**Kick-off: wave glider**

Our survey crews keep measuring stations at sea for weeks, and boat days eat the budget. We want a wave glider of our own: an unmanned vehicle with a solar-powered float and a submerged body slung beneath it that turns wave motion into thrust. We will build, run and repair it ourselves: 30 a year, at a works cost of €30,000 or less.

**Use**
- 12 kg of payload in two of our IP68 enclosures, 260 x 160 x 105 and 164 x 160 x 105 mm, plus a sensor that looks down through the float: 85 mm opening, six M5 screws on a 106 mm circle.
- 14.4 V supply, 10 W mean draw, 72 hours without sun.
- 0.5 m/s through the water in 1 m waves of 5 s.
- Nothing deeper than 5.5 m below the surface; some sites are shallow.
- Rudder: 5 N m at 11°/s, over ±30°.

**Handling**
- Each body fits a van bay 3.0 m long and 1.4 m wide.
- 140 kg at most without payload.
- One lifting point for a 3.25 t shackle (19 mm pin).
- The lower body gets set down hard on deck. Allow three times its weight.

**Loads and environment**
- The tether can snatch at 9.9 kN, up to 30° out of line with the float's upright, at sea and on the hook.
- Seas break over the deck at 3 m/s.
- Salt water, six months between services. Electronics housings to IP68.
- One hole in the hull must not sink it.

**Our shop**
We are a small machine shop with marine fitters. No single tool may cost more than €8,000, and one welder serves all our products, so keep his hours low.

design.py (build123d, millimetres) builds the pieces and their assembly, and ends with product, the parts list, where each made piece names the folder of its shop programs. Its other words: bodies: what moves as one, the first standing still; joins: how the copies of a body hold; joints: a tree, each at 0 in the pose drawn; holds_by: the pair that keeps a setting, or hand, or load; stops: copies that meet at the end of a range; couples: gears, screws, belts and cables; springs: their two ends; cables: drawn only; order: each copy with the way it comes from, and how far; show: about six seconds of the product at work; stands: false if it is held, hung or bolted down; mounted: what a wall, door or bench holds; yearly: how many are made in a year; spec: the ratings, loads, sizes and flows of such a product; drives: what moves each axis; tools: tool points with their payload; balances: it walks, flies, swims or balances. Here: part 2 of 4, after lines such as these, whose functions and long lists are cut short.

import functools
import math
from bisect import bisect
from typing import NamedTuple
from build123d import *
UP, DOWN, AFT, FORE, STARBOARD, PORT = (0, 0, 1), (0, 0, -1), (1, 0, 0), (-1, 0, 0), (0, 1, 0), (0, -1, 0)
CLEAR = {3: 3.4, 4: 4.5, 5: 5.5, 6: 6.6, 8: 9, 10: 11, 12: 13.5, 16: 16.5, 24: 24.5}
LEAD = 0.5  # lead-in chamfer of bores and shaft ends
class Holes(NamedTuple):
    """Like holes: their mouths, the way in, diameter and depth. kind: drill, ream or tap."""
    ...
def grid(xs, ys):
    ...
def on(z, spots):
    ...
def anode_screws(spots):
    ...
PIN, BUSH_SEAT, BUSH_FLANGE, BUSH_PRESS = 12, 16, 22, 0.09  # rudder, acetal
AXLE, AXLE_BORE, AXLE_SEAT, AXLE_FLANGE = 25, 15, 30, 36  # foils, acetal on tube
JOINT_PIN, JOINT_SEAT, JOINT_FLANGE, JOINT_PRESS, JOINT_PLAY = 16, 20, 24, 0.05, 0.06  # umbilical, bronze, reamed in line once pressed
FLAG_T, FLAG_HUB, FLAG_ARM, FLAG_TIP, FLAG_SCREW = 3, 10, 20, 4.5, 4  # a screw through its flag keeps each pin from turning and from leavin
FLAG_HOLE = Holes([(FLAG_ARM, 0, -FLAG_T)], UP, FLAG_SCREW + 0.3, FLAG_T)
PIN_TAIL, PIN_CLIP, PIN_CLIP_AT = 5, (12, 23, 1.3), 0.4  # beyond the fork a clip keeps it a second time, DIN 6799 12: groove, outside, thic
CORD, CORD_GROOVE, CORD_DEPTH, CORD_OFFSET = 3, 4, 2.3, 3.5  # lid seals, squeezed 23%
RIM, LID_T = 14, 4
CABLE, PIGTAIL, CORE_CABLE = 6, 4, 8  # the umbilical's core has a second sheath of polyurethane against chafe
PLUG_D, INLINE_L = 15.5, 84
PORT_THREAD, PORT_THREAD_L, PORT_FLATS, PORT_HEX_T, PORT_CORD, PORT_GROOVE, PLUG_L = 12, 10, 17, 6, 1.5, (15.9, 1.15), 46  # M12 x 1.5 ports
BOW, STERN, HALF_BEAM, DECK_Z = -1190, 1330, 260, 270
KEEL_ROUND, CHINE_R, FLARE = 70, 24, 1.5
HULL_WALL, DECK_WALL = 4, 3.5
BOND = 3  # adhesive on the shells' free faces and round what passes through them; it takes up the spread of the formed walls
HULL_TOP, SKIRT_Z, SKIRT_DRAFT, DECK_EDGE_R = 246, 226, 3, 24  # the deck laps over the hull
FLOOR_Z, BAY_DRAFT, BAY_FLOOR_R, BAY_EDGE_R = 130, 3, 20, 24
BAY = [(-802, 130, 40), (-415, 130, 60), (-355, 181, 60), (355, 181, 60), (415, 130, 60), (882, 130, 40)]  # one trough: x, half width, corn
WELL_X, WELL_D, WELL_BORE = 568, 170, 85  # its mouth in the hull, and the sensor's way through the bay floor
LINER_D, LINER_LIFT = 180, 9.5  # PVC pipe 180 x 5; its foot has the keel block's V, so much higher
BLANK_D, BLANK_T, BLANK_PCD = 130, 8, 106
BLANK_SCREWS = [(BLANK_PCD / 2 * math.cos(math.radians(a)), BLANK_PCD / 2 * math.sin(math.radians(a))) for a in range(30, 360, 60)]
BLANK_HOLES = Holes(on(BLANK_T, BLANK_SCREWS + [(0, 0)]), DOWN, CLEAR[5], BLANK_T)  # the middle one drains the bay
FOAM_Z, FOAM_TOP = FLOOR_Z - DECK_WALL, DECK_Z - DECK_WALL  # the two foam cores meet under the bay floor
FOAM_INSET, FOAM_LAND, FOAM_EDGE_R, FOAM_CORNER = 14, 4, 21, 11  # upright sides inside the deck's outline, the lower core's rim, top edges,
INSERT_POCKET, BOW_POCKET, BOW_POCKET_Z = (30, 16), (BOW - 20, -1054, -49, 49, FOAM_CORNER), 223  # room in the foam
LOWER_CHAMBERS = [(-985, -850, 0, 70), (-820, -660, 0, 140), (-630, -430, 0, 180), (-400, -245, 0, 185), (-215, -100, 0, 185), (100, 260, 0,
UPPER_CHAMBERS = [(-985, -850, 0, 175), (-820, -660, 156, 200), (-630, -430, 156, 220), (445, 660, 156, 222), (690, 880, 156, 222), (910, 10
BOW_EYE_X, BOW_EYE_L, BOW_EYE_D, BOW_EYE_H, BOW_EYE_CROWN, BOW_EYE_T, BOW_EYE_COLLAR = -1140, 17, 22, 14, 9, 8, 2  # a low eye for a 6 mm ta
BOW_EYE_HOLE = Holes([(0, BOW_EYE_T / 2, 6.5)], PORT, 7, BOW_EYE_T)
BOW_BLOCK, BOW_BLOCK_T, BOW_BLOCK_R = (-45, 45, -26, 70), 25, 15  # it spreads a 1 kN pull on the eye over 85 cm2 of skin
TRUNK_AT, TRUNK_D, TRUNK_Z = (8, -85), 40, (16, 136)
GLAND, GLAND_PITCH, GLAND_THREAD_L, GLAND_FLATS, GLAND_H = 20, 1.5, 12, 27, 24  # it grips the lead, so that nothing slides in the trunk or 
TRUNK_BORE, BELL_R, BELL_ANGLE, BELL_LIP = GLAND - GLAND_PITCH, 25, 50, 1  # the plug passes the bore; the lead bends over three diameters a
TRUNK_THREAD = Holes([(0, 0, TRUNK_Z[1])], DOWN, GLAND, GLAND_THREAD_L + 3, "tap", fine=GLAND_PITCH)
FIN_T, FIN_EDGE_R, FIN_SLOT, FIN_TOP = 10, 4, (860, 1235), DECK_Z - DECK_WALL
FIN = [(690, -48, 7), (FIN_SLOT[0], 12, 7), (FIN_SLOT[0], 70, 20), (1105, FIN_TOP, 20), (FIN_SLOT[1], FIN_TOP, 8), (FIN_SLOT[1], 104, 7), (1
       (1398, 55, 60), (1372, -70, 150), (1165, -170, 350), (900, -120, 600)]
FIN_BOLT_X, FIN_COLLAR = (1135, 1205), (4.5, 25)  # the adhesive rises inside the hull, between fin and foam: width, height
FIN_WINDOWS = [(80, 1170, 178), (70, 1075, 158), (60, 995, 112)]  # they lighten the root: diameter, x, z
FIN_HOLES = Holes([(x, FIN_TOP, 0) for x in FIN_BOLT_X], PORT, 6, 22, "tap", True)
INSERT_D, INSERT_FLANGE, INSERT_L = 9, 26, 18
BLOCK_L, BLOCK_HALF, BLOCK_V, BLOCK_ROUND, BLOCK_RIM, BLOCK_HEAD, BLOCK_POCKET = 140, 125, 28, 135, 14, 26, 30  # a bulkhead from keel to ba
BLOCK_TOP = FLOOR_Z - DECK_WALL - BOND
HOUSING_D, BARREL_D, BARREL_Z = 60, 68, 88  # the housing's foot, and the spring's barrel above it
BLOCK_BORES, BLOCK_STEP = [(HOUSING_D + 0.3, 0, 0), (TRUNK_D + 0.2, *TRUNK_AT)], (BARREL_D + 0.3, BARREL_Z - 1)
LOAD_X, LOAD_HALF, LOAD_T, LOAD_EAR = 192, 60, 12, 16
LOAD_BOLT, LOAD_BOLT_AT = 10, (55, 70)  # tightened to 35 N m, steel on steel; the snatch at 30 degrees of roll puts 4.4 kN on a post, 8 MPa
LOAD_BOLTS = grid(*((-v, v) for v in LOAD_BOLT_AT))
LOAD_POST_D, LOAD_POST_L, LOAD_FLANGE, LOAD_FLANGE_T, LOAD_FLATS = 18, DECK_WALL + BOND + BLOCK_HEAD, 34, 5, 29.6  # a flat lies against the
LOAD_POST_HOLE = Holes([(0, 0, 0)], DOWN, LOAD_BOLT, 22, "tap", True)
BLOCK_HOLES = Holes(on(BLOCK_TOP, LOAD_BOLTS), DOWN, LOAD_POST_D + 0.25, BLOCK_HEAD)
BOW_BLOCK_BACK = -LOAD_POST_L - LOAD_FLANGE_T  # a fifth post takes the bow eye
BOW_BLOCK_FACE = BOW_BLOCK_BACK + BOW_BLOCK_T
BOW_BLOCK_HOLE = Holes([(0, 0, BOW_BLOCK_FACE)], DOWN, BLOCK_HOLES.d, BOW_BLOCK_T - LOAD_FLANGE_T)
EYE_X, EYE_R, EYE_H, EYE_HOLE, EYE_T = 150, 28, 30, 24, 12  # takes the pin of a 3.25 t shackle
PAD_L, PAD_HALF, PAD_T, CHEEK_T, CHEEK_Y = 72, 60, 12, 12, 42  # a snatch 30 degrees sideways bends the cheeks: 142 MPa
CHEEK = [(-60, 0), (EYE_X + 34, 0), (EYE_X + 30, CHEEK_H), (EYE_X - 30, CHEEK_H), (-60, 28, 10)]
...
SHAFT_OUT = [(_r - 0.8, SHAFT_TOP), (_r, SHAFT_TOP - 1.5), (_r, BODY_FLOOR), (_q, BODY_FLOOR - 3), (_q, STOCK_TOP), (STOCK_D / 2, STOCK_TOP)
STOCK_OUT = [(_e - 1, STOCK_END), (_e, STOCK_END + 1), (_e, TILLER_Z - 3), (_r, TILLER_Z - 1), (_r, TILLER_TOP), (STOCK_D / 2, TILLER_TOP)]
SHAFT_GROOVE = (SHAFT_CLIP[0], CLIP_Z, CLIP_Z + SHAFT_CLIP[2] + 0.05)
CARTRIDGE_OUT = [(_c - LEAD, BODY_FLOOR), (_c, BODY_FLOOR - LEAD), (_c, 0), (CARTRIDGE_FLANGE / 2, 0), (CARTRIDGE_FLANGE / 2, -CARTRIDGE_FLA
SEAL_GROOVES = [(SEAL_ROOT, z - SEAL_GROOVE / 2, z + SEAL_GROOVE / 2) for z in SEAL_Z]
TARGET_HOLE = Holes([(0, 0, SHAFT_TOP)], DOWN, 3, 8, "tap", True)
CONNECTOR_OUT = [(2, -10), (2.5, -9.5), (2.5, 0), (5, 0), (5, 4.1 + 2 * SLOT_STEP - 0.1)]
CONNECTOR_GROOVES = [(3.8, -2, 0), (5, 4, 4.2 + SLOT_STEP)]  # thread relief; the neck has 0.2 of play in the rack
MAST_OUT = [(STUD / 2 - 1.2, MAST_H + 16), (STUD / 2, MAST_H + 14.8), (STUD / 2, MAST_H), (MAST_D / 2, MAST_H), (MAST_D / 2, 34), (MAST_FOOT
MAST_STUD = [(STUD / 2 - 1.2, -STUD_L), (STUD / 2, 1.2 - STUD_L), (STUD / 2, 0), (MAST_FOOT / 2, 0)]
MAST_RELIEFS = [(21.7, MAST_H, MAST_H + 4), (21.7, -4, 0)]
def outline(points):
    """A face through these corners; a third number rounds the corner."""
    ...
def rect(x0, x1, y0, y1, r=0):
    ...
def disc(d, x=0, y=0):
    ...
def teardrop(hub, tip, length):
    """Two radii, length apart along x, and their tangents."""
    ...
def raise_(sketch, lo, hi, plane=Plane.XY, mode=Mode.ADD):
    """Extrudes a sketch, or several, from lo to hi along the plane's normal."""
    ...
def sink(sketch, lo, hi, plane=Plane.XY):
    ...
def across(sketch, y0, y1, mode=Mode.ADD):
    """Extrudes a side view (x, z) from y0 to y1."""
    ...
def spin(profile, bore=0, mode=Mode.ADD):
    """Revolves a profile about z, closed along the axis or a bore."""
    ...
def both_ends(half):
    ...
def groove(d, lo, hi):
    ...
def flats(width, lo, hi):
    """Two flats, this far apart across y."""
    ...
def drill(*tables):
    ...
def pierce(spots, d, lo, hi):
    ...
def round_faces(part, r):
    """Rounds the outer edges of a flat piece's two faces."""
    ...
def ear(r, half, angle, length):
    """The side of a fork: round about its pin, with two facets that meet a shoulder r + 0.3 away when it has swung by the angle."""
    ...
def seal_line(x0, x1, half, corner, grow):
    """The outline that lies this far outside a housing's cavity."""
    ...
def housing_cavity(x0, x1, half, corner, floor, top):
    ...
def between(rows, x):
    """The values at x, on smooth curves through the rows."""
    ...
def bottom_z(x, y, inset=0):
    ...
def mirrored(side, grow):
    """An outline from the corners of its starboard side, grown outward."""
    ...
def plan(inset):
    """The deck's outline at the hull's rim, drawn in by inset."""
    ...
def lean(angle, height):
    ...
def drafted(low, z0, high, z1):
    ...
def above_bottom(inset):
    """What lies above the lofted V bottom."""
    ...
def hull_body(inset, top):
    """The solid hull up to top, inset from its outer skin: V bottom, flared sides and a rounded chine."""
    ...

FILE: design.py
@functools.cache
def deck_body(inset, low):
    """The solid deck down to low, inset from its outer skin, with its bay."""
    top = DECK_Z - inset
    with BuildPart() as body:
        extrude(Pos(0, 0, low) * plan(inset - lean(SKIRT_DRAFT, HULL_TOP - low)), top - low, dir=UP, taper=SKIRT_DRAFT)
        fillet(body.faces().sort_by(Axis.Z)[-1].edges(), DECK_EDGE_R - inset)
        floor = mirrored(BAY, inset - lean(BAY_DRAFT, DECK_Z - FLOOR_Z + inset))
        extrude(Pos(0, 0, FLOOR_Z - inset) * floor, DECK_Z, dir=UP, taper=-BAY_DRAFT, mode=Mode.SUBTRACT)
        flats = body.faces().filter_by(Plane.XY).group_by(Axis.Z)
        fillet([edge for face in flats[1] for edge in face.edges()], BAY_FLOOR_R + inset)
        fillet([edge for wire in body.faces().sort_by(Axis.Z)[-1].inner_wires() for edge in wire.edges()], BAY_EDGE_R - inset)
    return body.part


DECK_INSERTS = [(a + x, y) for a in PANEL_X for x, y in PANEL_SCREWS] + HATCH_SCREWS
BAY_INSERTS = [(CORE_X + x, y) for x, y in CORE_FEET] + [(a + x, y) for a, length in PAYLOADS for x, y in payload_screws(length)]
WELL_SCREWS = [(WELL_X + x, y) for x, y in BLANK_SCREWS]
DECK_HOLES = [Holes(on(DECK_Z, DECK_INSERTS), DOWN, INSERT_D + 0.2, DECK_WALL), Holes(on(FLOOR_Z, BAY_INSERTS), DOWN, INSERT_D + 0.2, DECK_WALL),
              Holes(on(DECK_Z, grid(FIN_BOLT_X, [0])), DOWN, CLEAR[6], DECK_WALL),
              Holes(on(FLOOR_Z, LOAD_BOLTS), DOWN, LOAD_POST_D + BOND, DECK_WALL), Holes(on(FLOOR_Z, WELL_SCREWS), DOWN, CLEAR[5], DECK_WALL)]
BOW_EYE_AT = Vector(BOW_EYE_X, 0, bottom_z(BOW_EYE_X, 0))
BOW_EYE_WAY = Vector(bottom_z(BOW_EYE_X + 0.5, 0) - bottom_z(BOW_EYE_X - 0.5, 0), 0, -1).normalized()  # square out of the keel
BOW_EYE_PLACE = Plane(BOW_EYE_AT, STARBOARD, BOW_EYE_WAY).location
HULL_HOLE = Holes([tuple(BOW_EYE_AT + BOW_EYE_WAY)], tuple(-BOW_EYE_WAY), BLOCK_HOLES.d, HULL_WALL + 2)


def through_hull(housing, well):
    """Openings that the hull and the bay floor share: buffer housing, cable trunk, sensor well."""
    return [disc(housing + 2 * BOND), disc(TRUNK_D + 2 * BOND, *TRUNK_AT), disc(well, WELL_X)]


def fin_slot(gap=BOND):
    return rect(FIN_SLOT[0] - gap, FIN_SLOT[1] + gap, -FIN_T / 2 - gap, FIN_T / 2 + gap, FIN_EDGE_R + gap)


def make_hull():
    with BuildPart() as hull:
        add(hull_body(0, HULL_TOP))
        add(hull_body(HULL_WALL, HULL_TOP + 10), mode=Mode.SUBTRACT)
        sink([*through_hull(HOUSING_D, WELL_D), fin_slot()], -10, 180)
        drill(HULL_HOLE)
    return hull.part


def make_deck():
    with BuildPart() as deck:
        add(deck_body(0, 100))
        add(deck_body(DECK_WALL, 90), mode=Mode.SUBTRACT)
        sink(Face(rect(BOW - 50, STERN + 50, -300, 300).outer_wire(), [plan(20).outer_wire()]), 90, SKIRT_Z)
        sink(through_hull(BARREL_D, WELL_BORE), 100, 140)
        drill(*DECK_HOLES)
    return deck.part


def block_plan():
    return rect(-BLOCK_L / 2, BLOCK_L / 2, -BLOCK_HALF, BLOCK_HALF)


def block_end(inset, top, r=0):
    """The keel block from ahead: a rounded V that follows the hull."""
    half, slant = BLOCK_HALF - inset, math.cos(math.radians(BLOCK_V))
    apex = HULL_WALL + BOND + BLOCK_ROUND - (BLOCK_ROUND - inset) / slant
    chine = apex + lean(BLOCK_V, half)
    return outline([(0, apex, BLOCK_ROUND - inset), (half, chine, r), (half, top, r), (-half, top, r), (-half, chine, r)])


def block_pocket():
    return block_end(BLOCK_RIM, BLOCK_TOP - BLOCK_HEAD, 11)


def block_bores():
    return [disc(*bore) for bore in BLOCK_BORES]


def block_pockets(mode):
    for lo in (-BLOCK_L / 2, BLOCK_L / 2 - BLOCK_POCKET):
        raise_(block_pocket(), lo, lo + BLOCK_POCKET, Plane.YZ, mode)


def make_keel_block():
    """It takes the buffer's pull and tilt, and spreads them into both skins and the foam; housing and trunk pass it dry of the foam."""
    with BuildPart() as block:
        raise_(block_end(0, BLOCK_TOP), -BLOCK_L / 2, BLOCK_L / 2, Plane.YZ)
        block_pockets(Mode.SUBTRACT)
        sink(block_bores(), 0, BLOCK_TOP)
        sink(disc(BLOCK_STEP[0]), BLOCK_STEP[1], BLOCK_TOP)
        drill(BLOCK_HOLES)
    return block.part


def bow_block_slot():
    return rect(-LOAD_FLATS / 2 - 0.2, LOAD_FLATS / 2 + 0.2, BOW_BLOCK[2] - 20, BOW_BLOCK[3] + 20)


def make_bow_block():
    """It backs the bow eye and keys its post; the eye seats on the post's steel, and is changed from outside."""
    with BuildPart() as block:
        raise_(rect(*BOW_BLOCK, BOW_BLOCK_R), BOW_BLOCK_BACK, BOW_BLOCK_FACE)
        sink(bow_block_slot(), BOW_BLOCK_BACK, -LOAD_POST_L)
        drill(BOW_BLOCK_HOLE)
    return block.part


def make_bow_bed():
    with BuildPart() as bed:
        raise_(rect(*BOW_BLOCK, BOW_BLOCK_R), BOW_BLOCK_FACE, 0, Plane(BOW_EYE_PLACE))
        add(hull_body(HULL_WALL, HULL_TOP + 10), mode=Mode.INTERSECT)
        sink(disc(BLOCK_HOLES.d), BOW_BLOCK_FACE, 0, Plane(BOW_EYE_PLACE))
    return bed.part


def make_keel_bed():
    with BuildPart() as bed:
        raise_(block_plan(), 0, BLOCK_TOP - 1)
        add(above_bottom(HULL_WALL), mode=Mode.INTERSECT)
        sink(block_end(0, BLOCK_TOP), -BLOCK_L, BLOCK_L, Plane.YZ)
        sink(block_bores(), 0, BLOCK_TOP)
    return bed.part


def make_floor_bed():
    with BuildPart() as bed:
        raise_(block_plan(), 0, BOND)
        sink([disc(BLOCK_STEP[0]), disc(*BLOCK_BORES[1])], 0, BOND)
        pierce(LOAD_BOLTS, BLOCK_HOLES.d, 0, BOND)
    return bed.part


def liner_end():
    return Pos(0, LINER_LIFT, 0) * block_end(0, FOAM_Z)


def make_well_liner():
    """The well's wall: it keeps the sea from the foam, and props the bay floor."""
    with BuildPart() as liner:
        spin([(LINER_D / 2, 0), (LINER_D / 2, FOAM_Z)], WELL_D)
        raise_(liner_end(), -LINER_D, LINER_D, Plane.YZ, Mode.INTERSECT)
    return liner.part


def make_well_bed():
    with BuildPart() as bed:
        raise_(disc(LINER_D, WELL_X), 0, FOAM_Z)
        add(above_bottom(HULL_WALL), mode=Mode.INTERSECT)
        sink(liner_end(), WELL_X - LINER_D, WELL_X + LINER_D, Plane.YZ)
        sink(disc(WELL_D, WELL_X), 0, FOAM_Z)
    return bed.part


def make_fin_bond():
    width, height = FIN_COLLAR
    with BuildPart() as collar:
        raise_(fin_slot(width), 0, HULL_TOP)
        add(above_bottom(HULL_WALL), mode=Mode.INTERSECT)
    with BuildPart() as bond:
        raise_(fin_slot(), 0, HULL_TOP)
        add(above_bottom(0), mode=Mode.INTERSECT)
        add(collar.part)
        add(above_bottom(HULL_WALL + height), mode=Mode.SUBTRACT)
        sink(fin_slot(0), 0, HULL_TOP)
    return bond.part


def make_rim_bond():
    with BuildPart() as bond:
        extrude(Pos(0, 0, SKIRT_Z) * plan(DECK_WALL - lean(SKIRT_DRAFT, HULL_TOP - SKIRT_Z)), HULL_TOP - SKIRT_Z, dir=UP, taper=SKIRT_DRAFT)
        add(hull_body(0, HULL_TOP + 10), mode=Mode.SUBTRACT)
    return bond.part


@functools.cache
def foam_body():
    """Both cores in one, without their openings: the hull's V bottom and chine under upright sides."""
    with BuildPart() as body:
        add(above_bottom(HULL_WALL))
        raise_(plan(FOAM_INSET), -20, FOAM_TOP, mode=Mode.INTERSECT)
        fillet(min(body.faces(), key=lambda f: f.bounding_box().min.Z).edges(), CHINE_R - HULL_WALL)
    return body.part


@functools.cache
def lower_foam_body():
    with BuildPart() as body:
        add(foam_body())
        split(bisect_by=Plane.XY.offset(FOAM_Z - FOAM_LAND), keep=Keep.BOTTOM)
        extrude(body.faces().filter_by(Plane.XY)[0], FOAM_LAND, dir=UP)
    return body.part


def block_opening():
    """It grips the keel block; its corners are relieved."""
    back = FOAM_CORNER / 2
    with BuildSketch(mode=Mode.PRIVATE) as opening:
        Rectangle(BLOCK_L, 2 * BLOCK_HALF)
        with GridLocations(BLOCK_L - 2 * back, 2 * (BLOCK_HALF - back), 2, 2):
            Circle(FOAM_CORNER)
    return opening.face()


def liner_opening():
    return disc(LINER_D + 0.2, WELL_X)


def bay_opening():
    return mirrored(BAY, DECK_WALL)


def chambers(rows):
    whole = [rect(x0, x1, -y1, y1, FOAM_CORNER) for x0, x1, y0, y1 in rows if not y0]
    return whole + [rect(x0, x1, s * y0, s * y1, FOAM_CORNER) for x0, x1, y0, y1 in rows if y0 for s in (-1, 1)]


def insert_pockets(spots, top, rows):
    """Room for the inserts that don't lie in a chamber."""
    r = INSERT_FLANGE / 2
    solid = [(x, y) for x, y in spots if not any(x0 + r < x < x1 - r and y0 + r < abs(y) < y1 - r for x0, x1, y0, y1 in rows)]
    return Holes(on(top, solid), DOWN, *INSERT_POCKET, blind=True)


LOWER_POCKETS, UPPER_POCKETS = insert_pockets(BAY_INSERTS, FOAM_Z, LOWER_CHAMBERS), insert_pockets(DECK_INSERTS, FOAM_TOP, UPPER_CHAMBERS)


def make_lower_foam_core():
    """Rigid closed-cell buoyancy foam, bonded into the hull; it carries the bay floor."""
    with BuildPart() as core:
        add(lower_foam_body())
        sink([block_opening(), liner_opening(), fin_slot(FIN_COLLAR[0]), *chambers(LOWER_CHAMBERS)], 0, FOAM_Z)
        drill(LOWER_POCKETS)
    return core.part


def make_upper_foam_core():
    """The same foam round the bay; it carries the deck."""
    with BuildPart() as core:
        add(foam_body())
        split(bisect_by=Plane.XY.offset(FOAM_Z), keep=Keep.TOP)
        sink(bay_opening(), FOAM_Z, FOAM_TOP)
        fillet(core.faces().sort_by(Axis.Z)[-1].edges(), FOAM_EDGE_R)
        sink([fin_slot(FIN_COLLAR[0]), *chambers(UPPER_CHAMBERS)], FOAM_Z, FOAM_TOP)
        sink(rect(*BOW_POCKET), FOAM_Z, BOW_POCKET_Z)
        drill(UPPER_POCKETS)
    return core.part


def make_bow_eye():
    with BuildPart() as eye:
        spin(BOW_EYE_OUT)
        groove(*BOW_EYE_RELIEF)
        sink([rect(-BOW_EYE_D, BOW_EYE_D, s * BOW_EYE_T / 2, s * BOW_EYE_D) for s in (-1, 1)], BOW_EYE_COLLAR, BOW_EYE_H)
        drill(BOW_EYE_HOLE)
    return eye.part


def make_keel_fin():
    with BuildPart() as fin:
        raise_(outline(FIN), -FIN_T / 2, FIN_T / 2)
        round_faces(fin, FIN_EDGE_R)
        sink([disc(*window) for window in FIN_WINDOWS], -FIN_T / 2, FIN_T / 2)
        drill(FIN_HOLES)
    return fin.part


def make_cable_trunk():
    with BuildPart() as trunk:
        spin([(TRUNK_D / 2, z) for z in TRUNK_Z], TRUNK_BORE)
        spin(TRUNK_BELL, mode=Mode.SUBTRACT)
        drill(TRUNK_THREAD)
    return trunk.part


def make_well_blank():
    with BuildPart() as blank:
        raise_(disc(BLANK_D), 0, BLANK_T)
        drill(BLANK_HOLES)
    return blank.part


def make_load_plate():
    (x, y), e = LOAD_BOLT_AT, LOAD_EAR
    side = [(-x - e, y + e, 14), (e - x, y + e, 14), (e - x + 6, LOAD_HALF, 8), (x - e - 6, LOAD_HALF, 8), (x - e, y + e, 14), (x + e, y + e, 14), (x + e + 6, LOAD_HALF, 8), (LOAD_X, LOAD_HALF, 10)]
    with BuildPart() as plate:
        raise_(outline([(a, -b, r) for a, b, r in side] + side[::-1]), 0, LOAD_T)
        sink(disc(BARREL_D + 0.6), 0, LOAD_T)
        pierce(LOAD_BOLTS, CLEAR[LOAD_BOLT], 0, LOAD_T)
    return plate.part


def make_load_post():
    """A closed nut that reaches through block, adhesive and shell, so that its bolt clamps no plastic; the flange lies behind the block."""
    with BuildPart() as post:
        spin(LOAD_POST_OUT)
        flats(LOAD_FLATS, -LOAD_POST_L - LOAD_FLANGE_T, -LOAD_POST_L)
        drill(LOAD_POST_HOLE)
    return post.part


def make_lift_cheek():
    with BuildPart() as cheek:
        raise_(outline(CHEEK), 0, CHEEK_T)
        sink(disc(*CHEEK_WINDOW), 0, CHEEK_T)
        pierce(anode_screws([CHEEK_ANODE_AT]), CLEAR[6], 0, CHEEK_T)
    return cheek.part


def make_eye_pad():
    with BuildPart() as pad:
        raise_(rect(-PAD_L / 2, PAD_L / 2, -PAD_HALF, PAD_HALF, 4), 0, PAD_T)
    return pad.part


def make_lifting_eye():
    """A welded lug in the plane of the pull. At recovery it bears the whole snatch: 26 MPa at the hole, 50 in its welds."""
    with BuildPart() as eye:
        raise_(rect(-EYE_R, EYE_R, 0, EYE_H), 0, EYE_T)
        raise_(disc(2 * EYE_R, 0, EYE_H), 0, EYE_T)
        sink(disc(EYE_HOLE, 0, EYE_H), 0, EYE_T)
    return eye.part


def make_buffer_housing():
    with BuildPart() as housing:
        spin(HOUSING_OUT)
        spin(HOUSING_IN, mode=Mode.SUBTRACT)
        spin(HOUSING_FOOT_IN, mode=Mode.SUBTRACT)
    return housing.part


def make_stem_bush():
    width, top = GUIDE_KEYWAY
    with BuildPart() as bush:
        spin(GUIDE_OUT, STEM_D)
        spin(GUIDE_MOUTH, mode=Mode.SUBTRACT)
        sink(rect(0, top, -width / 2, width / 2), 0, GUIDE_L)
    return bush.part


def stem_side():
    """The eye's two facets meet the root of the toggle's fork at the ends of the pitch."""
    return outline([(x, -z, *r) for x, z, *r in ear(STEM_EYE_R, STEM_NECK / 2 + 0.5, PITCH_RANGE, STEM_TOP + 1)])


def key_outline(size, z=0):
    width, _, length = size
    return rect(-width / 2, width / 2, z - length / 2, z + length / 2, width / 2)


def make_stem():
    with BuildPart() as stem:
        spin(STEM_OUT)
        across(stem_side(), -STEM_NECK, STEM_NECK, Mode.INTERSECT)
        sink([rect(s * STEM_EYE_W / 2, s * STEM_NECK, -2 * STEM_EYE_R, STEM_SHOULDER, STEM_FILLET) for s in (-1, 1)], -STEM_NECK, STEM_NECK, Plane.YZ)
        drill(STEM_EYE_HOLE, STEM_BOLT_HOLE)
        sink(key_outline(STEM_KEY, STEM_KEY_Z), STEM_KEY_SEAT, STEM_D, Plane.YZ)
    return stem.part


def make_spring_cap():
    with BuildPart() as cap:
        spin(CAP_OUT, CAP_BORE)
    return cap.part


def make_antenna_deck():
    length, width = EYE_WINDOW
    with BuildPart() as deck:
        raise_(rect(*HATCH_X, -HATCH_HALF, HATCH_HALF, 20), 0, HATCH_T)
        sink(Pos(EYE_X, 0, 0) * rect(-length / 2, length / 2, -width / 2, width / 2, 8), 0, HATCH_T)
        drill(*HATCH_HOLES)
    return deck.part


def panel_box(room=0):
    length, width, _ = PANEL_BOX
    return rect(PANEL_LEAD_X - length - room, PANEL_LEAD_X + room, -width / 2 - room, width / 2 + room, 5 + room)


def make_bay_cover():
    """It carries a solar panel over the bay: half a metre of water strains the cells by 0.04%."""
    d, spots = BAY_COVER_WINDOWS
    with BuildPart() as cover:
        raise_(rect(-PANEL_L / 2, PANEL_L / 2, -PANEL_HALF, PANEL_HALF, 15), 0, BAY_COVER_T)
        sink(panel_box(2), 0, BAY_COVER_T)
        pierce(spots, d, 0, BAY_COVER_T)
        drill(BAY_COVER_HOLES)
    return cover.part


def make_mast():
    with BuildPart() as mast:
        spin(MAST_OUT, MAST_BORE)
        spin(MAST_STUD[:-1], MAST_BORE)
        for relief in MAST_RELIEFS:
            groove(*relief)
    return mast.part


def make_core_box():
    with BuildPart() as box:
        raise_(rect(CORE_FRONT, CORE_L / 2, -CORE_HALF, CORE_HALF, 12), 0, CORE_H)
        raise_(rect(-CORE_L / 2, CORE_L / 2, -CORE_FOOT, CORE_FOOT, 12), 0, CORE_FOOT_T)
        housing_cavity(CORE_FRONT, CORE_L / 2, CORE_HALF, CORE_CORNER, CORE_FLOOR, CORE_H)
        sink(rect(*FLOOR_RELIEF), 0, CORE_FLOOR - CORE_RELIEF)
        sink(rect(*WALL_RELIEF), CORE_FRONT, CORE_FRONT + RIM - CORE_RELIEF, Plane.YZ)
        for s, relief in SIDE_RELIEFS.items():
            across(rect(*relief), *sorted((s * CORE_HALF, s * (CORE_HALF - RIM + CORE_RELIEF))), Mode.SUBTRACT)
        drill(*CORE_HOLES.values())
    return box.part


def make_core_lid():
    with BuildPart() as lid:
        raise_(rect(CORE_FRONT, CORE_L / 2, -CORE_HALF, CORE_HALF, 12), 0, LID_T)
        pierce(CORE_LID_SCREWS, CLEAR[4], 0, LID_T)
    return lid.part

def make_battery_strap():
    t, r, h = STRAP_T, STRAP_R, STRAP_H
    with BuildPart() as strap:
        across(outline([(STRAP_FOOT, 0), (STRAP_FOOT, t), (t, t, r), (t, h + t, r + t), (-STRAP_ARM, h + t), (-STRAP_ARM, h), (0, h, r), (0, 0, r + t)]), -STRAP_W / 2, STRAP_W / 2)
        pierce([(STRAP_SCREW_X, 0)], CLEAR[3], 0, t)
    return strap.part


def circuit_board(size, holes):
    with BuildPart() as board:
        raise_(rect(-size[0] / 2, size[0] / 2, -size[1] / 2, size[1] / 2, BOARD_CORNER), 0, BOARD_T)
        pierce(holes, 3.2, 0, BOARD_T)
    return board.part


def make_core_board():
    return circuit_board(CORE_BOARD_SIZE, CORE_BOARD_HOLES)


# ---------------------------------------------------------------- umbilical joints


def flanged_bush(profile, bore):
    r, end, back = bore / 2, profile[0][1], profile[-1][1]
    with BuildPart() as bush:
        spin(profile)
        spin([(r + LEAD, end), (r, end - LEAD), (r, back + LEAD), (r + LEAD, back)], mode=Mode.SUBTRACT)
    return bush.part


def make_rudder_bush():
    return flanged_bush(RUDDER_BUSH_OUT, PIN + BUSH_PRESS)


def make_foil_bush():
    return flanged_bush(FOIL_BUSH_OUT, AXLE + BUSH_PRESS)


def make_joint_bush():
    return flanged_bush(JOINT_BUSH_OUT, JOINT_PIN)


def pin_profile(fork):
    r, end = (JOINT_PIN - JOINT_PLAY) / 2, fork + PIN_TAIL
    return [(r - 0.8, end), (r, end - 1.2), (r, 0)]


def pin_groove(fork):
    return PIN_CLIP[0], fork + PIN_CLIP_AT, fork + PIN_CLIP_AT + PIN_CLIP[2] + 0.05


def flag_pin(fork):
    with BuildPart() as pin:
        spin(pin_profile(fork))
        groove(*pin_groove(fork))
        raise_(teardrop(FLAG_HUB, FLAG_TIP, FLAG_ARM), -FLAG_T, 0)
        drill(FLAG_HOLE)
    return pin.part


def make_clevis_pin():
    return flag_pin(FORK_OUT)


def make_link_pin():
    return flag_pin(UPPER_LINK_W)


def toggle_side(length):
    return outline([(-EAR_R, -length), (EAR_R, -length), (EAR_R, EAR_R, EAR_R), (-EAR_R, EAR_R, EAR_R)])


def make_toggle():
    """A fork for the pitch pin over a tongue for the roll pin."""
    web, r, f = TOGGLE_WEB, EAR_R, FORK_FILLET
    with BuildPart() as toggle:
        across(toggle_side(web), -FORK_OUT / 2, FORK_OUT / 2)
        sink(rect(-TOGGLE_IN / 2, TOGGLE_IN / 2, -TOGGLE_ROOT, 2 * r, TOGGLE_CORNER), -r, r, Plane.YZ)
        raise_(outline([(-r - f, -web), (-r, -web, f), (-r, -TOGGLE_L - r, r), (r, -TOGGLE_L - r, r), (r, -web, f), (r + f, -web), (r + f, 2 - web), (-r - f, 2 - web)]), -TONGUE / 2, TONGUE / 2, Plane.YZ)
        drill(*TOGGLE_HOLES.values())
    return toggle.part


def upper_link_front():
    """The upper ears' facets meet the toggle at the ends of the roll."""
    top, left, *foot, right = ear(EAR_R, EAR_R, ROLL_RANGE, UPPER_LINK_L + EAR_R)
    return outline([top, left, *((*corner, EAR_R) for corner in foot), right])


def fork_slot(width, pin_z, way):
    return rect(-width / 2, width / 2, pin_z - way * FORK_ROOT, pin_z + way * 2 * EAR_R, FORK_FILLET)


def make_upper_link():
    with BuildPart() as link:
        raise_(upper_link_front(), -UPPER_LINK_W / 2, UPPER_LINK_W / 2, Plane.YZ)
        across([fork_slot(UPPER_LINK_IN, 0, 1), fork_slot(UPPER_LINK_IN, -UPPER_LINK_L, -1)], -EAR_R, EAR_R, Mode.SUBTRACT)
        drill(*UPPER_LINK_HOLES.values())
    return link.part


def socket_side(*head):
    """A rope socket's body and one half of its head, mirrored."""
    half = [(SOCKET_HALF, 0, 0), (SOCKET_HALF, SOCKET_TAPER, 0), *head]
    return outline(half + [(-x, z, r) for x, z, r in half[::-1]])


def collar_side():
    tongue = (UPPER_LINK_IN - FORK_PLAY) / 2
    return socket_side((FORK_OUT / 2, SOCKET_SHOULDER, 0), (tongue, SOCKET_SHOULDER, FORK_FILLET), (tongue, COLLAR_PIN_Z + SQUARE_END, FORK_FILLET + 0.5))


def junction_side():
    return socket_side((FORK_OUT / 2, SOCKET_SHOULDER, FORK_FILLET), (FORK_OUT / 2, JUNCTION_PIN_Z + EAR_R + 0.5, 0))


def junction_front():
    half, end = SOCKET_T / 2, JUNCTION_PIN_Z + EAR_R
    return outline([(-half, 0), (half, 0), (half, end, half), (-half, end, half)])


def socket_beds():
    """The pocket for the stops, and the slots for ropes and lead: each outline with the y of its floor."""
    slot = lambda x, width: rect(x - width / 2, x + width / 2, -width, ROPE_POCKET[2] + width)
    beds = [(rect(*ROPE_POCKET), FERRULE_D), (slot(0, CORE_LANE), CORE_CABLE), (slot(-ROPE_X, ROPE_SLOT), ROPE), (slot(ROPE_X, ROPE_SLOT), ROPE)]
    return [(bed, -d / 2 - ROPE_ROOM) for bed, d in beds]


def rope_socket(side):
    across(side, -SOCKET_T / 2, SOCKET_T / 2)
    across(rect(-SOCKET_HALF, SOCKET_HALF, 0, SOCKET_SHOULDER), CLAMP_SEAT, SOCKET_T, Mode.SUBTRACT)
    for bed, floor in socket_beds():
        across(bed, floor, SOCKET_T, Mode.SUBTRACT)
    drill(CLAMP_HOLES)


def make_rope_collar():
    with BuildPart() as collar:
        rope_socket(collar_side())
        drill(COLLAR_HOLE)
    return collar.part


def make_junction_box():
    with BuildPart() as box:
        rope_socket(junction_side())
        raise_(junction_front(), -SOCKET_HALF, SOCKET_HALF, Plane.YZ, Mode.INTERSECT)
        across(fork_slot(LINK_W + FORK_PLAY, JUNCTION_PIN_Z, 1), -SOCKET_T, SOCKET_T, Mode.SUBTRACT)
        drill(*JUNCTION_HOLES.values())
    return box.part


def make_clamp_plate():
    """It shuts the stops in. Its slot is open, so that it slips over the lead with its plug on."""
    with BuildPart() as plate:
        raise_(socket_side((FORK_OUT / 2, SOCKET_SHOULDER - 0.5, 0)), 0, CLAMP_T)
        sink(rect(-CORE_LANE / 2, CORE_LANE / 2, ROPE_POCKET[2], 2 * SOCKET_SHOULDER, CORE_LANE / 2), 0, CLAMP_T)
        pierce(CLAMP_SCREWS, CLEAR[4], 0, CLAMP_T)
    return plate.part


def link_side():
    r, top = LINK_W / 2, LINK_L + SQUARE_END
    return outline([(-r, -r, r), (r, -r, r), (r, top, FORK_FILLET + 0.5), (-r, top, FORK_FILLET + 0.5)])


def make_lower_link():
    with BuildPart() as link:
        across(link_side(), -LINK_T / 2, LINK_T / 2)
        sink(rect(*LINK_WINDOW), -LINK_W, LINK_W, Plane.YZ)
        drill(*LINK_HOLES.values())
    return link.part


def make_umbilical():
    """Faired cable: two 6 mm steel ropes and a screened core in polyurethane, with a moulded boot and two swaged stops at each end."""
    (w, t), length = STRAP_SECTION, STRAP_Z[1] - STRAP_Z[0]
    oval = lambda a, b: Face(Wire([Edge.make_ellipse(a / 2, b / 2, start_angle=s, end_angle=s + 180) for s in (0, 180)]))
    with BuildPart() as end:
        add(drafted(rect(-BOOT_ROOT[0] / 2, BOOT_ROOT[0] / 2, -BOOT_ROOT[1] / 2, BOOT_ROOT[1] / 2, 12), 0.2, rect(-BOOT_TIP[0] / 2, BOOT_TIP[0] / 2, -BOOT_TIP[1] / 2, BOOT_TIP[1] / 2, 10), BOOT_L))
        stop = -ROPE_POCKET[2]
        for x in (-ROPE_X, ROPE_X):
            raise_(disc(ROPE, x), stop, 1)
            raise_(disc(FERRULE_D, x), stop - FERRULE_L, stop)
        sink(disc(CORE_CABLE + 1), 0, BOOT_L)
    with BuildPart() as cable:
        raise_(oval(w, t), BOOT_L - 1, length - BOOT_L + 1)
        sink(disc(CORE_CABLE + 1), 0, length)
        add([end.part, Location((0, 0, length), (180, 0, 0)) * end.part])
    return cable.part


# ---------------------------------------------------------------- glider


def make_spine_plate():
    with BuildPart() as plate:
        raise_(outline(SPINE), 0, PLATE_T)
        for spots, d in ((SPINE_BOLTS, 8.4), (TAIL_BOLTS, TAIL_BUSH[0] + 0.2), (STOPS + ANCHORS, CLEAR[5]), (anode_screws(SPINE_ANODES), CLEAR[6])):
            pierce(spots, d, 0, PLATE_T)
        drill(SPINE_SEATS, SPINE_PIN_HOLE, SPINE_FLAG_HOLE)
    return plate.part


def make_fore_cover():
    with BuildPart() as cover:
        raise_(rect(COVER_FRONT, -COVER_GAP, -SPINE_HALF, SPINE_HALF, 3), 0, COVER_T)
        pierce([(x + TIE_SCREW, 0) for x in TIE_X if x < 0], CLEAR[5], 0, COVER_T)
    return cover.part


def grommet_slot(grow=0):
    length, width = (v / 2 + grow for v in GROMMET_SLOT)
    return rect(-length, length, -width, width, width)


def make_aft_cover():
    with BuildPart() as cover:
        raise_(rect(COVER_GAP, SPINE_X[1], -SPINE_HALF, SPINE_HALF, 3), 0, COVER_T)
        pierce([(tie + TIE_SCREW, 0) for tie in TIE_X if tie > 0], CLEAR[5], 0, COVER_T)
        sink(Pos(GROMMET_AT) * grommet_slot(), 0, COVER_T)
    return cover.part


def make_spine_tie():
    with BuildPart() as tie:
        across(rect(-TIE_W / 2, TIE_W / 2, -TIE_H, 0), -SPINE_GAP / 2, SPINE_GAP / 2)
        drill(*TIE_HOLES)
    return tie.part


def make_spacer():
    with BuildPart() as spacer:
        spin(both_ends(SPACER_OUT))
        drill(*SPACER_HOLES)
    return spacer.part


def make_stop_pin():
    with BuildPart() as pin:
        spin(STOP_OUT)
        flats(STOP_FLATS, SPINE_GAP / 2 - FLATS_L, SPINE_GAP / 2)
        drill(*STOP_HOLES)
    return pin.part


def make_stop_sleeve():
    with BuildPart() as sleeve:
        spin([(SLEEVE_D / 2, -SLEEVE_L / 2), (SLEEVE_D / 2, SLEEVE_L / 2)], STOP_D)
    return sleeve.part


def make_foil_shaft():
    with BuildPart() as shaft:
        spin(both_ends(AXLE_OUT), AXLE_BORE)
        drill(*(Holes([(0, 0, s * AXLE_HALF)], (0, 0, -s), *AXLE_END_BORE, blind=True) for s in (-1, 1)), *AXLE_HOLES)
    return shaft.part


def make_lever():
    with BuildPart() as lever:
        raise_(teardrop(LEVER_HUB, LEVER_TIP, LEVER_L), 0, LEVER_T)
        drill(*LEVER_HOLES)
    return lever.part


def make_spring_post():
    with BuildPart() as post:
        spin(POST_OUT)
        groove(*POST_GROOVE)
    return post.part


def make_spring_anchor():
    with BuildPart() as anchor:
        spin(ANCHOR_OUT)
        flats(ANCHOR_FLATS, -SPINE_GAP / 2, FLATS_L - SPINE_GAP / 2)
        groove(*POST_GROOVE)
        drill(*STOP_HOLES)
    return anchor.part


def make_spring_roller():
    with BuildPart() as roller:
        spin([(ROLLER_D / 2, -ROLLER_W / 2), (ROLLER_D / 2, ROLLER_W / 2)], ROLLER_BORE)
        groove(ROLLER_SEAT, -ROLLER_GROOVE / 2, ROLLER_GROOVE / 2)
    return roller.part


def foil_section(y, front, back, thick, swell):
    def rise(s):
        naca = 5 * thick * (0.2969 * s**0.5 - 0.126 * s - 0.3516 * s**2 + 0.2843 * s**3 - 0.1036 * s**4)
        return naca * (1 + max(swell, 0) * math.exp(-((front + (back - front) * s) / FOIL_SWELL_W) ** 2)) + FOIL_TRAILING_T / 2 * s

    spots = [1 - math.cos(math.pi / 2 * k / 16) for k in range(17)]
    points = [(front + (back - front) * s, y, side * rise(s)) for side, run in ((1, spots[::-1]), (-1, spots[1:])) for s in run]
    return Wire([Edge.make_spline(points, parameters=list(range(len(points)))), Edge.make_line(points[-1], points[0])])


@functools.cache
def foil_body():
    """The foil without its holes: a tapering section with a rounded tip, which swells over the shaft."""
    rows = [(k, *row) for k, row in enumerate(FOIL)]
    return Solid.make_loft([foil_section(*between(rows, k / 4)) for k in range(4 * len(FOIL) - 3)])


def make_foil():
    """Solid laminate, its plies along the chord plane. The snatch's 650 N bends it by about 12 MPa."""
    with BuildPart() as foil:
        add(foil_body())
        sink(rect(*FOIL_SPOT), -FOIL_PLATE / 2, FOIL_PLATE / 2)
        drill(*FOIL_HOLES.values())
    return foil.part


def frame_plate(corners, holes, lap):
    """Nose and strut: as thick as the gap in the spine, with a rebate for the skid on the starboard face (z = 0)."""
    with BuildPart() as plate:
        raise_(outline(corners), 0, SPINE_GAP)
        round_faces(plate, FRAME_EDGE_R)
        sink(rect(*lap), 0, LAP_DEPTH)
        drill(*holes)
    return plate.part


def make_nose():
    with BuildPart() as nose:
        add(frame_plate(NOSE, NOSE_HOLES, NOSE_LAP))
        pierce(TRIM_AT, TRIM_D + 1, 0, TRIM_T)
    return nose.part


def make_strut():
    return frame_plate(STRUT, STRUT_HOLES, STRUT_LAP)


def make_skid_bar():
    front, back = SKID_X
    with BuildPart() as bar:
        across(rect(front - LAP, back + LAP, 0, SKID_H), -SKID_T / 2, SKID_T / 2)
        drill(*SKID_HOLES.values())
    return bar.part


def make_trim_weight():
    with BuildPart() as weight:
        raise_(disc(TRIM_D), 0, TRIM_T)
        drill(TRIM_HOLE)
    return weight.part


def make_beacon_mount():
    length, width, height = MOUNT_SIZE
    with BuildPart() as mount:
        raise_(rect(-length / 2, length / 2, -width / 2, width / 2, 20), 0, height)
        sink(disc(BEACON_D + 0.3), height - MOUNT_BORE_DEPTH, height)
        drill(*MOUNT_HOLES)
    return mount.part


# ---------------------------------------------------------------- steering unit


def body_plan():
    front, back = BODY_X
    return outline([(front, -BODY_HALF, 3), (back, -BODY_HALF, BODY_TAIL_R), (back, BODY_HALF, BODY_TAIL_R), (front, BODY_HALF, 3)])


def make_steering_body():
    front, back = BODY_X
    with BuildPart() as body:
        raise_(body_plan(), 0, BODY_H)
        t, r = TANG_HALF, 6.5
        raise_(outline([(TANG_X, -t, 3), (front, -t, r), (front, -t - r), (front + 5, -t - r), (front + 5, t + r), (front, t + r), (front, t, r), (TANG_X, t, 3)]), 0, TANG_H)
        housing_cavity(front, back, BODY_HALF, BODY_CORNER, BODY_FLOOR, BODY_H)
        spin([(FACE_GROOVE[0] / 2, 0), (FACE_GROOVE[0] / 2, FACE_GROOVE[1])], FACE_SEAL, Mode.SUBTRACT)
        drill(*BODY_HOLES.values())
    return body.part


def make_seal_cartridge():
    """Lower bearing and seal carrier in one, changed from outside: the shaft touches no metal, and the seals run on its journal."""
    r = JOURNAL / 2
    with BuildPart() as cartridge:
        spin(CARTRIDGE_OUT, JOURNAL)
        spin([(r + LEAD, -CARTRIDGE_FLANGE_T), (r, LEAD - CARTRIDGE_FLANGE_T)], mode=Mode.SUBTRACT)
        for d, lo, hi in SEAL_GROOVES:
            sink(disc(d), lo, hi)
        drill(CARTRIDGE_HOLES)
    return cartridge.part


def make_steering_cover():
    with BuildPart() as cover:
        raise_(body_plan(), 0, LID_T)
        pierce(BODY_LID_SCREWS, CLEAR[4], 0, LID_T)
    return cover.part


def make_tail_shim():
    """Bonded to the tang. With the bushes on the bolts it insulates the aluminium housing from the stainless spine."""
    with BuildPart() as shim:
        raise_(rect(TANG_X + 3, BODY_X[0] - 7, 0, TANG_H, 2), 0, SHIM_T)
        pierce(TANG_BOLTS, 8.4, 0, SHIM_T)
    return shim.part


def shaft_keyway():
    return key_outline((KEY, KEY, KEY_L), GEAR_Z + GEAR_T / 2)


def make_rudder_shaft():
    with BuildPart() as shaft:
        spin(SHAFT_OUT + STOCK_OUT[::-1])
        groove(*SHAFT_GROOVE)
        sink(shaft_keyway(), KEY_SEAT, PIN, Plane.YZ)
        drill(TARGET_HOLE, STOCK_HOLE)
    return shaft.part


def make_rudder_gear():
    base = PITCH_R * math.cos(math.radians(20))
    involute = lambda r: math.tan(a := math.acos(min(base / r, 1))) - a
    half = lambda r: (math.pi * MODULE / 2 - BACKLASH) / (2 * PITCH_R) + involute(PITCH_R) - involute(r)
    radii = (PITCH_R - 1.25 * MODULE, PITCH_R, PITCH_R + MODULE)
    flanks = [[(r * math.cos(a := 2 * math.pi * k / TEETH + s * half(r)), r * math.sin(a)) for r in radii[::-s]] for k in range(TEETH) for s in (-1, 1)]
    edges = [Edge.make_three_point_arc(*f) for f in flanks] + [Edge.make_line(a[-1], b[0]) for a, b in zip(flanks, flanks[1:] + flanks[:1])]
    with BuildPart() as gear:
        raise_(Face(Wire(edges)), 0, GEAR_T)
        sink([disc(PIN), rect(0, KEY_TOP, -KEY / 2, KEY / 2)], 0, GEAR_T)
        spin([(PIN / 2 + LEAD, 0), (PIN / 2, LEAD)], mode=Mode.SUBTRACT)
    return gear.part


def rack_blank():
    (front, back), tip = RACK_HEAD, PITCH_R - MODULE
    return outline([(front, 2, 2), (back, 2, 2), (back, tip, 3.5), (RACK_END, tip), (RACK_END, RACK_BACK, 1), (front, RACK_BACK, 1)])


def rack_slot():
    """A T-slot for the connector's head."""
    front = RACK_HEAD[0]
    return [rect(front - 4, front + SLOT_STEP + 1, ROD_Y - SLOT_NECK / 2, ROD_Y + SLOT_NECK / 2),
            rect(front + SLOT_STEP, front + 2 * SLOT_STEP, ROD_Y - SLOT_HEAD / 2, ROD_Y + SLOT_HEAD / 2, 1.6)]


def make_rack():
    tooth = math.pi * MODULE
    width = lambda y: tooth / 4 + BACKLASH / 2 - lean(20, y - PITCH_R)
    tip, root = PITCH_R - MODULE, PITCH_R + 1.25 * MODULE
    with BuildPart() as rack:
        raise_(rack_blank(), 0, RACK_T)
        gaps = [tooth * (k - RACK_TEETH // 2) for k in range(RACK_TEETH)]
        sink([outline([(x - width(tip), tip), (x + width(tip), tip), (x + width(root), root), (x - width(root), root)]) for x in gaps], 0, RACK_T)
        sink(rack_slot(), 0, RACK_T)
    return rack.part


def make_rod_connector():
    with BuildPart() as connector:
        spin(CONNECTOR_OUT)
        for cut in CONNECTOR_GROOVES:
            groove(*cut)
    return connector.part


def make_support_plate():
    half = BODY_HALF - RIM - 0.05  # the cavity's walls centre it
    with BuildPart() as plate:
        raise_(rect(*SUPPORT_X, -half, half, 4), SUPPORT_Z, SUPPORT_TOP)
        raise_([disc(LEG_D, x, y) for x, y in LEGS], BODY_FLOOR, SUPPORT_Z)
        drill(*SUPPORT_HOLES)
    return plate.part


def make_sensor_seat():
    with BuildPart() as seat:
        raise_(rect(-22, 22, -15, 15, 9), 0, SEAT_H)
        sink(disc(BUSH_FLANGE + 2), 0, SEAT_H)
        pierce(SEAT_SCREWS, CLEAR[3], 0, SEAT_H)
    return seat.part


def make_steering_board():
    return circuit_board(STEER_BOARD_SIZE, STEER_BOARD_HOLES)


def make_tiller():
    with BuildPart() as tiller:
        raise_(teardrop(TILLER_HUB, TILLER_TIP, TILLER_SCREWS[-1]), 0, TILLER_T)
        drill(*TILLER_HOLES)
    return tiller.part


def lug_holes(bolts):
    return Holes(on(LUG_T / 2, bolts), DOWN, CLEAR[4], LUG_T)


def slotted_lug(corners, slot, bolts):
    with BuildPart() as lug:
        raise_(outline(corners), -LUG_T / 2, LUG_T / 2)
        round_faces(lug, LUG_EDGE_R)
        sink(rect(*slot), -LUG_SLOT / 2, LUG_SLOT / 2)
        drill(lug_holes(bolts))
    return lug.part


def make_lower_lug():
    """It stands on the tiller and carries the blade."""
    with BuildPart() as lug:
        add(slotted_lug(**LUGS["Lower lug"]))
        drill(LUG_FOOT_HOLES)
    return lug.part


def make_upper_lug():
    """It stiffens the blade's top edge, and guards it against a slack umbilical."""
    return slotted_lug(**LUGS["Upper lug"])


def make_end_piece():
    """The rudder's trailing end, which takes the knocks at launch."""
    return slotted_lug(**LUGS["End piece"])


def make_rudder_blade():
    with BuildPart() as blade:
        raise_(outline(BLADE), 0, BLADE_T)
        drill(BLADE_HOLES)
    return blade.part


# ---------------------------------------------------------------- bought parts

BUTTON_HEAD = {4: (7.6, 2.2, 2.5), 5: (9.5, 2.75, 3), 6: (10.5, 3.3, 4), 8: (14, 4.4, 5)}  # ISO 7380: diameter, height, key

CAP_HEAD = {3: (5.5, 3, 2.5), 4: (7, 4, 3), 5: (8.5, 5, 4), 6: (10, 6, 5), 10: (16, 10, 8)}  # ISO 4762
LOCKNUT = {4: (7, 3.2, 5), 5: (8, 4.7, 6.2)}  # ISO 10511: across flats, hexagon, overall
WASHER = {4: (4.3, 9, 0.8), 5: (5.3, 10, 1), 6: (6.4, 12, 1.6), 8: (8.4, 16, 1.6), 12: (13, 24, 2.5), 24: (25, 44, THRUST_T)}  # ISO 7089
THIN_NUT = {24: (36, 12)}  # ISO 4035: across flats, height


def hexagon(width):
    return outline([(width / math.sqrt(3) * math.cos(math.radians(a)), width / math.sqrt(3) * math.sin(math.radians(a))) for a in range(0, 360, 60)])


def shank(d, length):
    tip = min(0.12 * d, 0.6)
    return [(d / 2, 0), (d / 2, tip - length), (d / 2 - tip, -length)]


@functools.cache
def make_button_screw(d, length):
    head, height, key = BUTTON_HEAD[d]
    with BuildPart() as screw:
        spin([(0.2 * head, height), (0.43 * head, 0.62 * height, 0.3 * head), (head / 2, 0.15 * height), (head / 2, 0), *shank(d, length)])
        sink(hexagon(key), 0.4 * height, height)
    return screw.part


@functools.cache
def make_cap_screw(d, length):
    head, height, key = CAP_HEAD[d]
    with BuildPart() as screw:
        spin([(head / 2 - 0.1 * d, height), (head / 2, 0.9 * height), (head / 2, 0), *shank(d, length)])
        sink(hexagon(key), 0.45 * height, height)
    return screw.part


@functools.cache
def make_set_screw(d, length):
    with BuildPart() as screw:
        spin(shank(d, length))
        sink(hexagon(d / 2), -0.5 * d, 0)
    return screw.part


@functools.cache
def make_locknut(d):
    width, height, overall = LOCKNUT[d]
    with BuildPart() as nut:
        raise_(hexagon(width), 0, height)
        spin([(0.47 * width, height), (0.4 * width, overall)])
        sink(disc(d), 0, overall)
    return nut.part


def make_thin_nut(d):
    width, height = THIN_NUT[d]
    with BuildPart() as nut:
        raise_(hexagon(width), 0, height)
        sink(disc(d), 0, height)
    return nut.part


def make_ring(bore, outside, thick):
    with BuildPart() as ring:
        raise_(disc(outside), 0, thick)
        sink(disc(bore), 0, thick)
    return ring.part


@functools.cache
def make_washer(d, wide=0):
    bore, outside, thick = WASHER[d]
    return make_ring(bore, wide or outside, thick)


def make_grooved_pin(d, length):
    r, half = d / 2 + 0.02, length / 2
    with BuildPart() as pin:
        spin(both_ends([(r - 0.4, half), (r, half - 1.2), (r, 0)]))
    return pin.part


def make_shoulder_screw():
    (d, length), (head, height, key) = STEM_BOLT_SHOULDER, STEM_BOLT_HEAD
    with BuildPart() as screw:
        spin([(head / 2 - 1, length + height), (head / 2, length + height - 1), (head / 2, length), (d / 2, length), (d / 2, 0), *shank(STEM_BOLT, STEM_BOLT_THREAD)])
        sink(hexagon(key), length + 0.45 * height, length + height)
    return screw.part


def make_dowel():
    r = DOWEL / 2
    with BuildPart() as dowel:
        spin([(r - 0.4, 0), (r, 0.4), (r, DOWEL_L - 0.4), (r - 0.4, DOWEL_L)])
    return dowel.part


def make_tail_bush():
    d, length, flange, thick = TAIL_BUSH
    with BuildPart() as bush:
        spin([(d / 2, -length), (d / 2, 0), (flange / 2, 0), (flange / 2, thick)], 8.2)
    return bush.part


def make_sensor_target():
    with BuildPart() as target:
        spin([(9.5, 0), (9.5, BOARD_T)], 3.2)
    return target.part


def make_key(size):
    with BuildPart() as key:
        raise_(key_outline(size), 0, size[1], Plane.YZ)
    return key.part


def make_clip(size):
    seat, outside, thick = size
    with BuildPart() as clip:
        spin([(outside / 2, 0), (outside / 2, thick)], seat)
        sink(rect(0, outside, -0.42 * seat, 0.42 * seat), 0, thick)
    return clip.part


def make_o_ring(bore, cord):
    with BuildPart() as ring:
        Torus((bore + cord) / 2, cord / 2)
    return ring.part


def make_lid_seal(x0, x1, half, corner):
    path = seal_line(x0, x1, half, corner, CORD_OFFSET).outer_wire()
    with BuildPart() as ring:
        sweep(Plane(path @ 0, z_dir=path % 0) * disc(CORD), path)
    return ring.part


def port_fitting(profile):
    """A fitting for an M12 x 1.5 port, with an O-ring groove under its hexagon."""
    with BuildPart() as fitting:
        raise_(hexagon(PORT_FLATS), 0, PORT_HEX_T)
        sink(disc(PORT_GROOVE[0]), 0, PORT_GROOVE[1])
        raise_(disc(PORT_THREAD), -PORT_THREAD_L, PORT_HEX_T)
        spin(profile)
    return fitting.part


def make_connector():
    """A bulkhead connector with its cable's plug on."""
    return port_fitting([(PLUG_D / 2, PORT_HEX_T), (PLUG_D / 2, PLUG_L - 8), (4.5, PLUG_L)])


def make_inline_connector():
    """The umbilical's plug in the socket of the steering lead."""
    with BuildPart() as pair:
        spin(both_ends([(4.5, INLINE_L / 2), (PLUG_D / 2, INLINE_L / 2 - 8), (PLUG_D / 2, 0)]))
    return pair.part


def make_trunk_gland():
    with BuildPart() as gland:
        raise_(hexagon(GLAND_FLATS), 0, 8)
        spin([(12, GLAND_H, 5), (12, 0), *shank(GLAND, GLAND_THREAD_L)])
        sink(disc(CORE_CABLE + 0.2), -GLAND_THREAD_L, GLAND_H)
    return gland.part


def make_grommet():
    with BuildPart() as grommet:
        raise_(grommet_slot(), 0, COVER_T)
        for z in (-2, COVER_T):
            raise_(grommet_slot(GROMMET_WALL), z, z + 2)
        sink(grommet_slot(-GROMMET_WALL), -2, COVER_T + 2)
    return grommet.part


def make_relief_valve():
    return port_fitting([(7.5, PORT_HEX_T), (7.5, 14, 2)])


def make_cable_clip(d):
    r = d / 2 + CLIP_WALL
    with BuildPart() as clip:
        raise_([disc(2 * r, CLIP_ARM, r), rect(-6, CLIP_ARM, 0, CLIP_FOOT_T)], -6, 6, Plane.YZ)
        sink(disc(d + 0.05, CLIP_ARM, r), -6, 6, Plane.YZ)
        pierce([(0, 0)], 5.3, 0, CLIP_FOOT_T)
    return clip.part


def make_standoff(length):
    with BuildPart() as post:
        raise_(hexagon(5.5), 0, length)
        spin(shank(3, 6))
        sink(disc(3), length - 8, length)
    return post.part


def make_bonding_insert():
    with BuildPart() as insert:
        spin([(INSERT_D / 2, -0.2), (INSERT_D / 2, -DECK_WALL), (INSERT_FLANGE / 2, -DECK_WALL), (INSERT_FLANGE / 2, -DECK_WALL - 1.5), (INSERT_D / 2, -DECK_WALL - 1.5), (INSERT_D / 2, -INSERT_L)])
        sink(disc(5), -15, 0)
    return insert.part


SPRING_FROM = Vector(LEVER_L, 0, 0).rotate(Axis.Y, DROOP)
SPRING_RUN = Vector(ANCHOR, 0, 0) - SPRING_FROM


def make_foil_spring():
    """Extension spring, 76 free between the pins' centres: it pulls with 61 N when the foil is level and 69 N at a stop, which is 1.4 N m."""
    r, length = (SPRING_D - SPRING_WIRE) / 2, SPRING_RUN.length
    middle = r - SPRING_WIRE / 2 - ROLLER_SEAT / 2
    hook = Wire([Edge.make_three_point_arc((r, 0, middle), (0, 0, middle - r), (-r, 0, middle)), Edge.make_line((-r, 0, middle), (-r, 0, HOOK_L + 2))])
    with BuildPart() as spring:
        spin([(SPRING_D / 2 + 0.05, HOOK_L), (SPRING_D / 2 + 0.05, length - HOOK_L)], SPRING_D - 2 * SPRING_WIRE - 0.1)
        wire = Solid.sweep(Pos(r, 0, middle) * disc(SPRING_WIRE), hook)
        add([wire, Location((0, 0, length), (180, 0, 0)) * wire])
    return spring.part


def make_solar_panel():
    half = PANEL_L / 2
    with BuildPart() as panel:
        raise_(rect(-half, half, -PANEL_HALF, PANEL_HALF, 15), 0, PANEL_T)
        raise_([rect(x + 1.5, x + 78.5, y + 1.5, y + 78.5, 8) for x, y in grid(range(-320, 320, 80), range(-160, 160, 80))], PANEL_T, PANEL_T + 0.4)  # 32 cells
        raise_(panel_box(), -PANEL_BOX[2], 0)  # junction box
        pierce(PANEL_SCREWS, CLEAR[5], 0, PANEL_T)
    return panel.part


def make_payload_box(length):
    half, w = length / 2, PAYLOAD_HALF
    with BuildPart() as box:
        raise_(rect(-half, half, -w, w, 10), 0, PAYLOAD_H)
        raise_(rect(-half - 2, half + 2, -w - 2, w + 2, 12), PAYLOAD_H - 22, PAYLOAD_H - 14)  # the lid's seam
        raise_(rect(5 - half, half - 5, -PAYLOAD_FOOT, PAYLOAD_FOOT, 8), 0, PAYLOAD_FOOT_T)
        sink(rect(4 - half, half - 4, 4 - w, w - 4, 6), PAYLOAD_FOOT_T, PAYLOAD_H - 4)
        pierce(payload_screws(length), CLEAR[5], 0, PAYLOAD_FOOT_T)
        raise_(disc(18, PAYLOAD_SOCKET_Y, PAYLOAD_SOCKET_Z), half, half + 16, Plane.YZ)  # bulkhead socket
        sink(disc(CABLE + 1, PAYLOAD_SOCKET_Y, PAYLOAD_SOCKET_Z), half - 5, half + 16, Plane.YZ)
    return box.part


def make_deck_unit(d, height, crown):
    """A sealed unit on a hollow stud: aerial or switch."""
    with BuildPart() as unit:
        spin([(STUD / 2, -STUD_L), (STUD / 2, 0), (d / 2, 0), (d / 2, height, crown)])
        sink(disc(CABLE + 1), -STUD_L, 2)
    return unit.part


def make_mast_light():
    with BuildPart() as light:
        spin([(16, 0), (22, 14), (22, 48, 12), (5, 48), (4, 72, 3)])
        sink(disc(STUD), 0, 18)
    return light.part


def make_module(size, screws, d):
    """A potted module with two fixing holes."""
    with BuildPart() as module:
        raise_(rect(-size[0] / 2, size[0] / 2, -size[1] / 2, size[1] / 2, 2), 0, size[2])
        pierce(screws, CLEAR[d], 0, size[2])
    return module.part


def make_battery():
    (width, span, height, t), middle = BATTERY_LOOP, sum(BATTERY_X) / 2
    arch = lambda inset: outline([(inset * 3 - span / 2, BATTERY_H), (span / 2 - inset * 3, BATTERY_H), (span / 4, BATTERY_H + height - inset, 40), (-span / 4, BATTERY_H + height - inset, 40)])
    with BuildPart() as pack:
        across(rect(*BATTERY_X, 0, BATTERY_H, 4), -BATTERY_HALF, BATTERY_HALF)
        raise_(rect(*BATTERY_X, -BATTERY_HALF, BATTERY_HALF, 11), 0, BATTERY_H, mode=Mode.INTERSECT)
        raise_(arch(0), middle - width / 2, middle + width / 2, Plane.YZ)
        sink(arch(t), middle - width / 2, middle + width / 2, Plane.YZ)
    return pack.part


def make_battery_pad():
    length, width, thick = CUSHION
    with BuildPart() as pad:
        raise_(rect(-length / 2, length / 2, -width / 2, width / 2), -thick, 0)
    return pad.part


def make_angle_sensor():
    """Inductive: a magnet on the shaft would pull the compass round with the rudder."""
    with BuildPart() as sensor:
        raise_(rect(-21, 21, -11, 11, 3), 0, BOARD_T)
        raise_(rect(6, 11, -2, 2), BOARD_T, 3)
        raise_(rect(SENSOR_PLUG_X - 3, SENSOR_PLUG_X + 3, -6, 6), BOARD_T, 8)
        pierce([(0, 0)], 8, 0, BOARD_T)
        pierce(SEAT_SCREWS, 3.2, 0, BOARD_T)
    return sensor.part
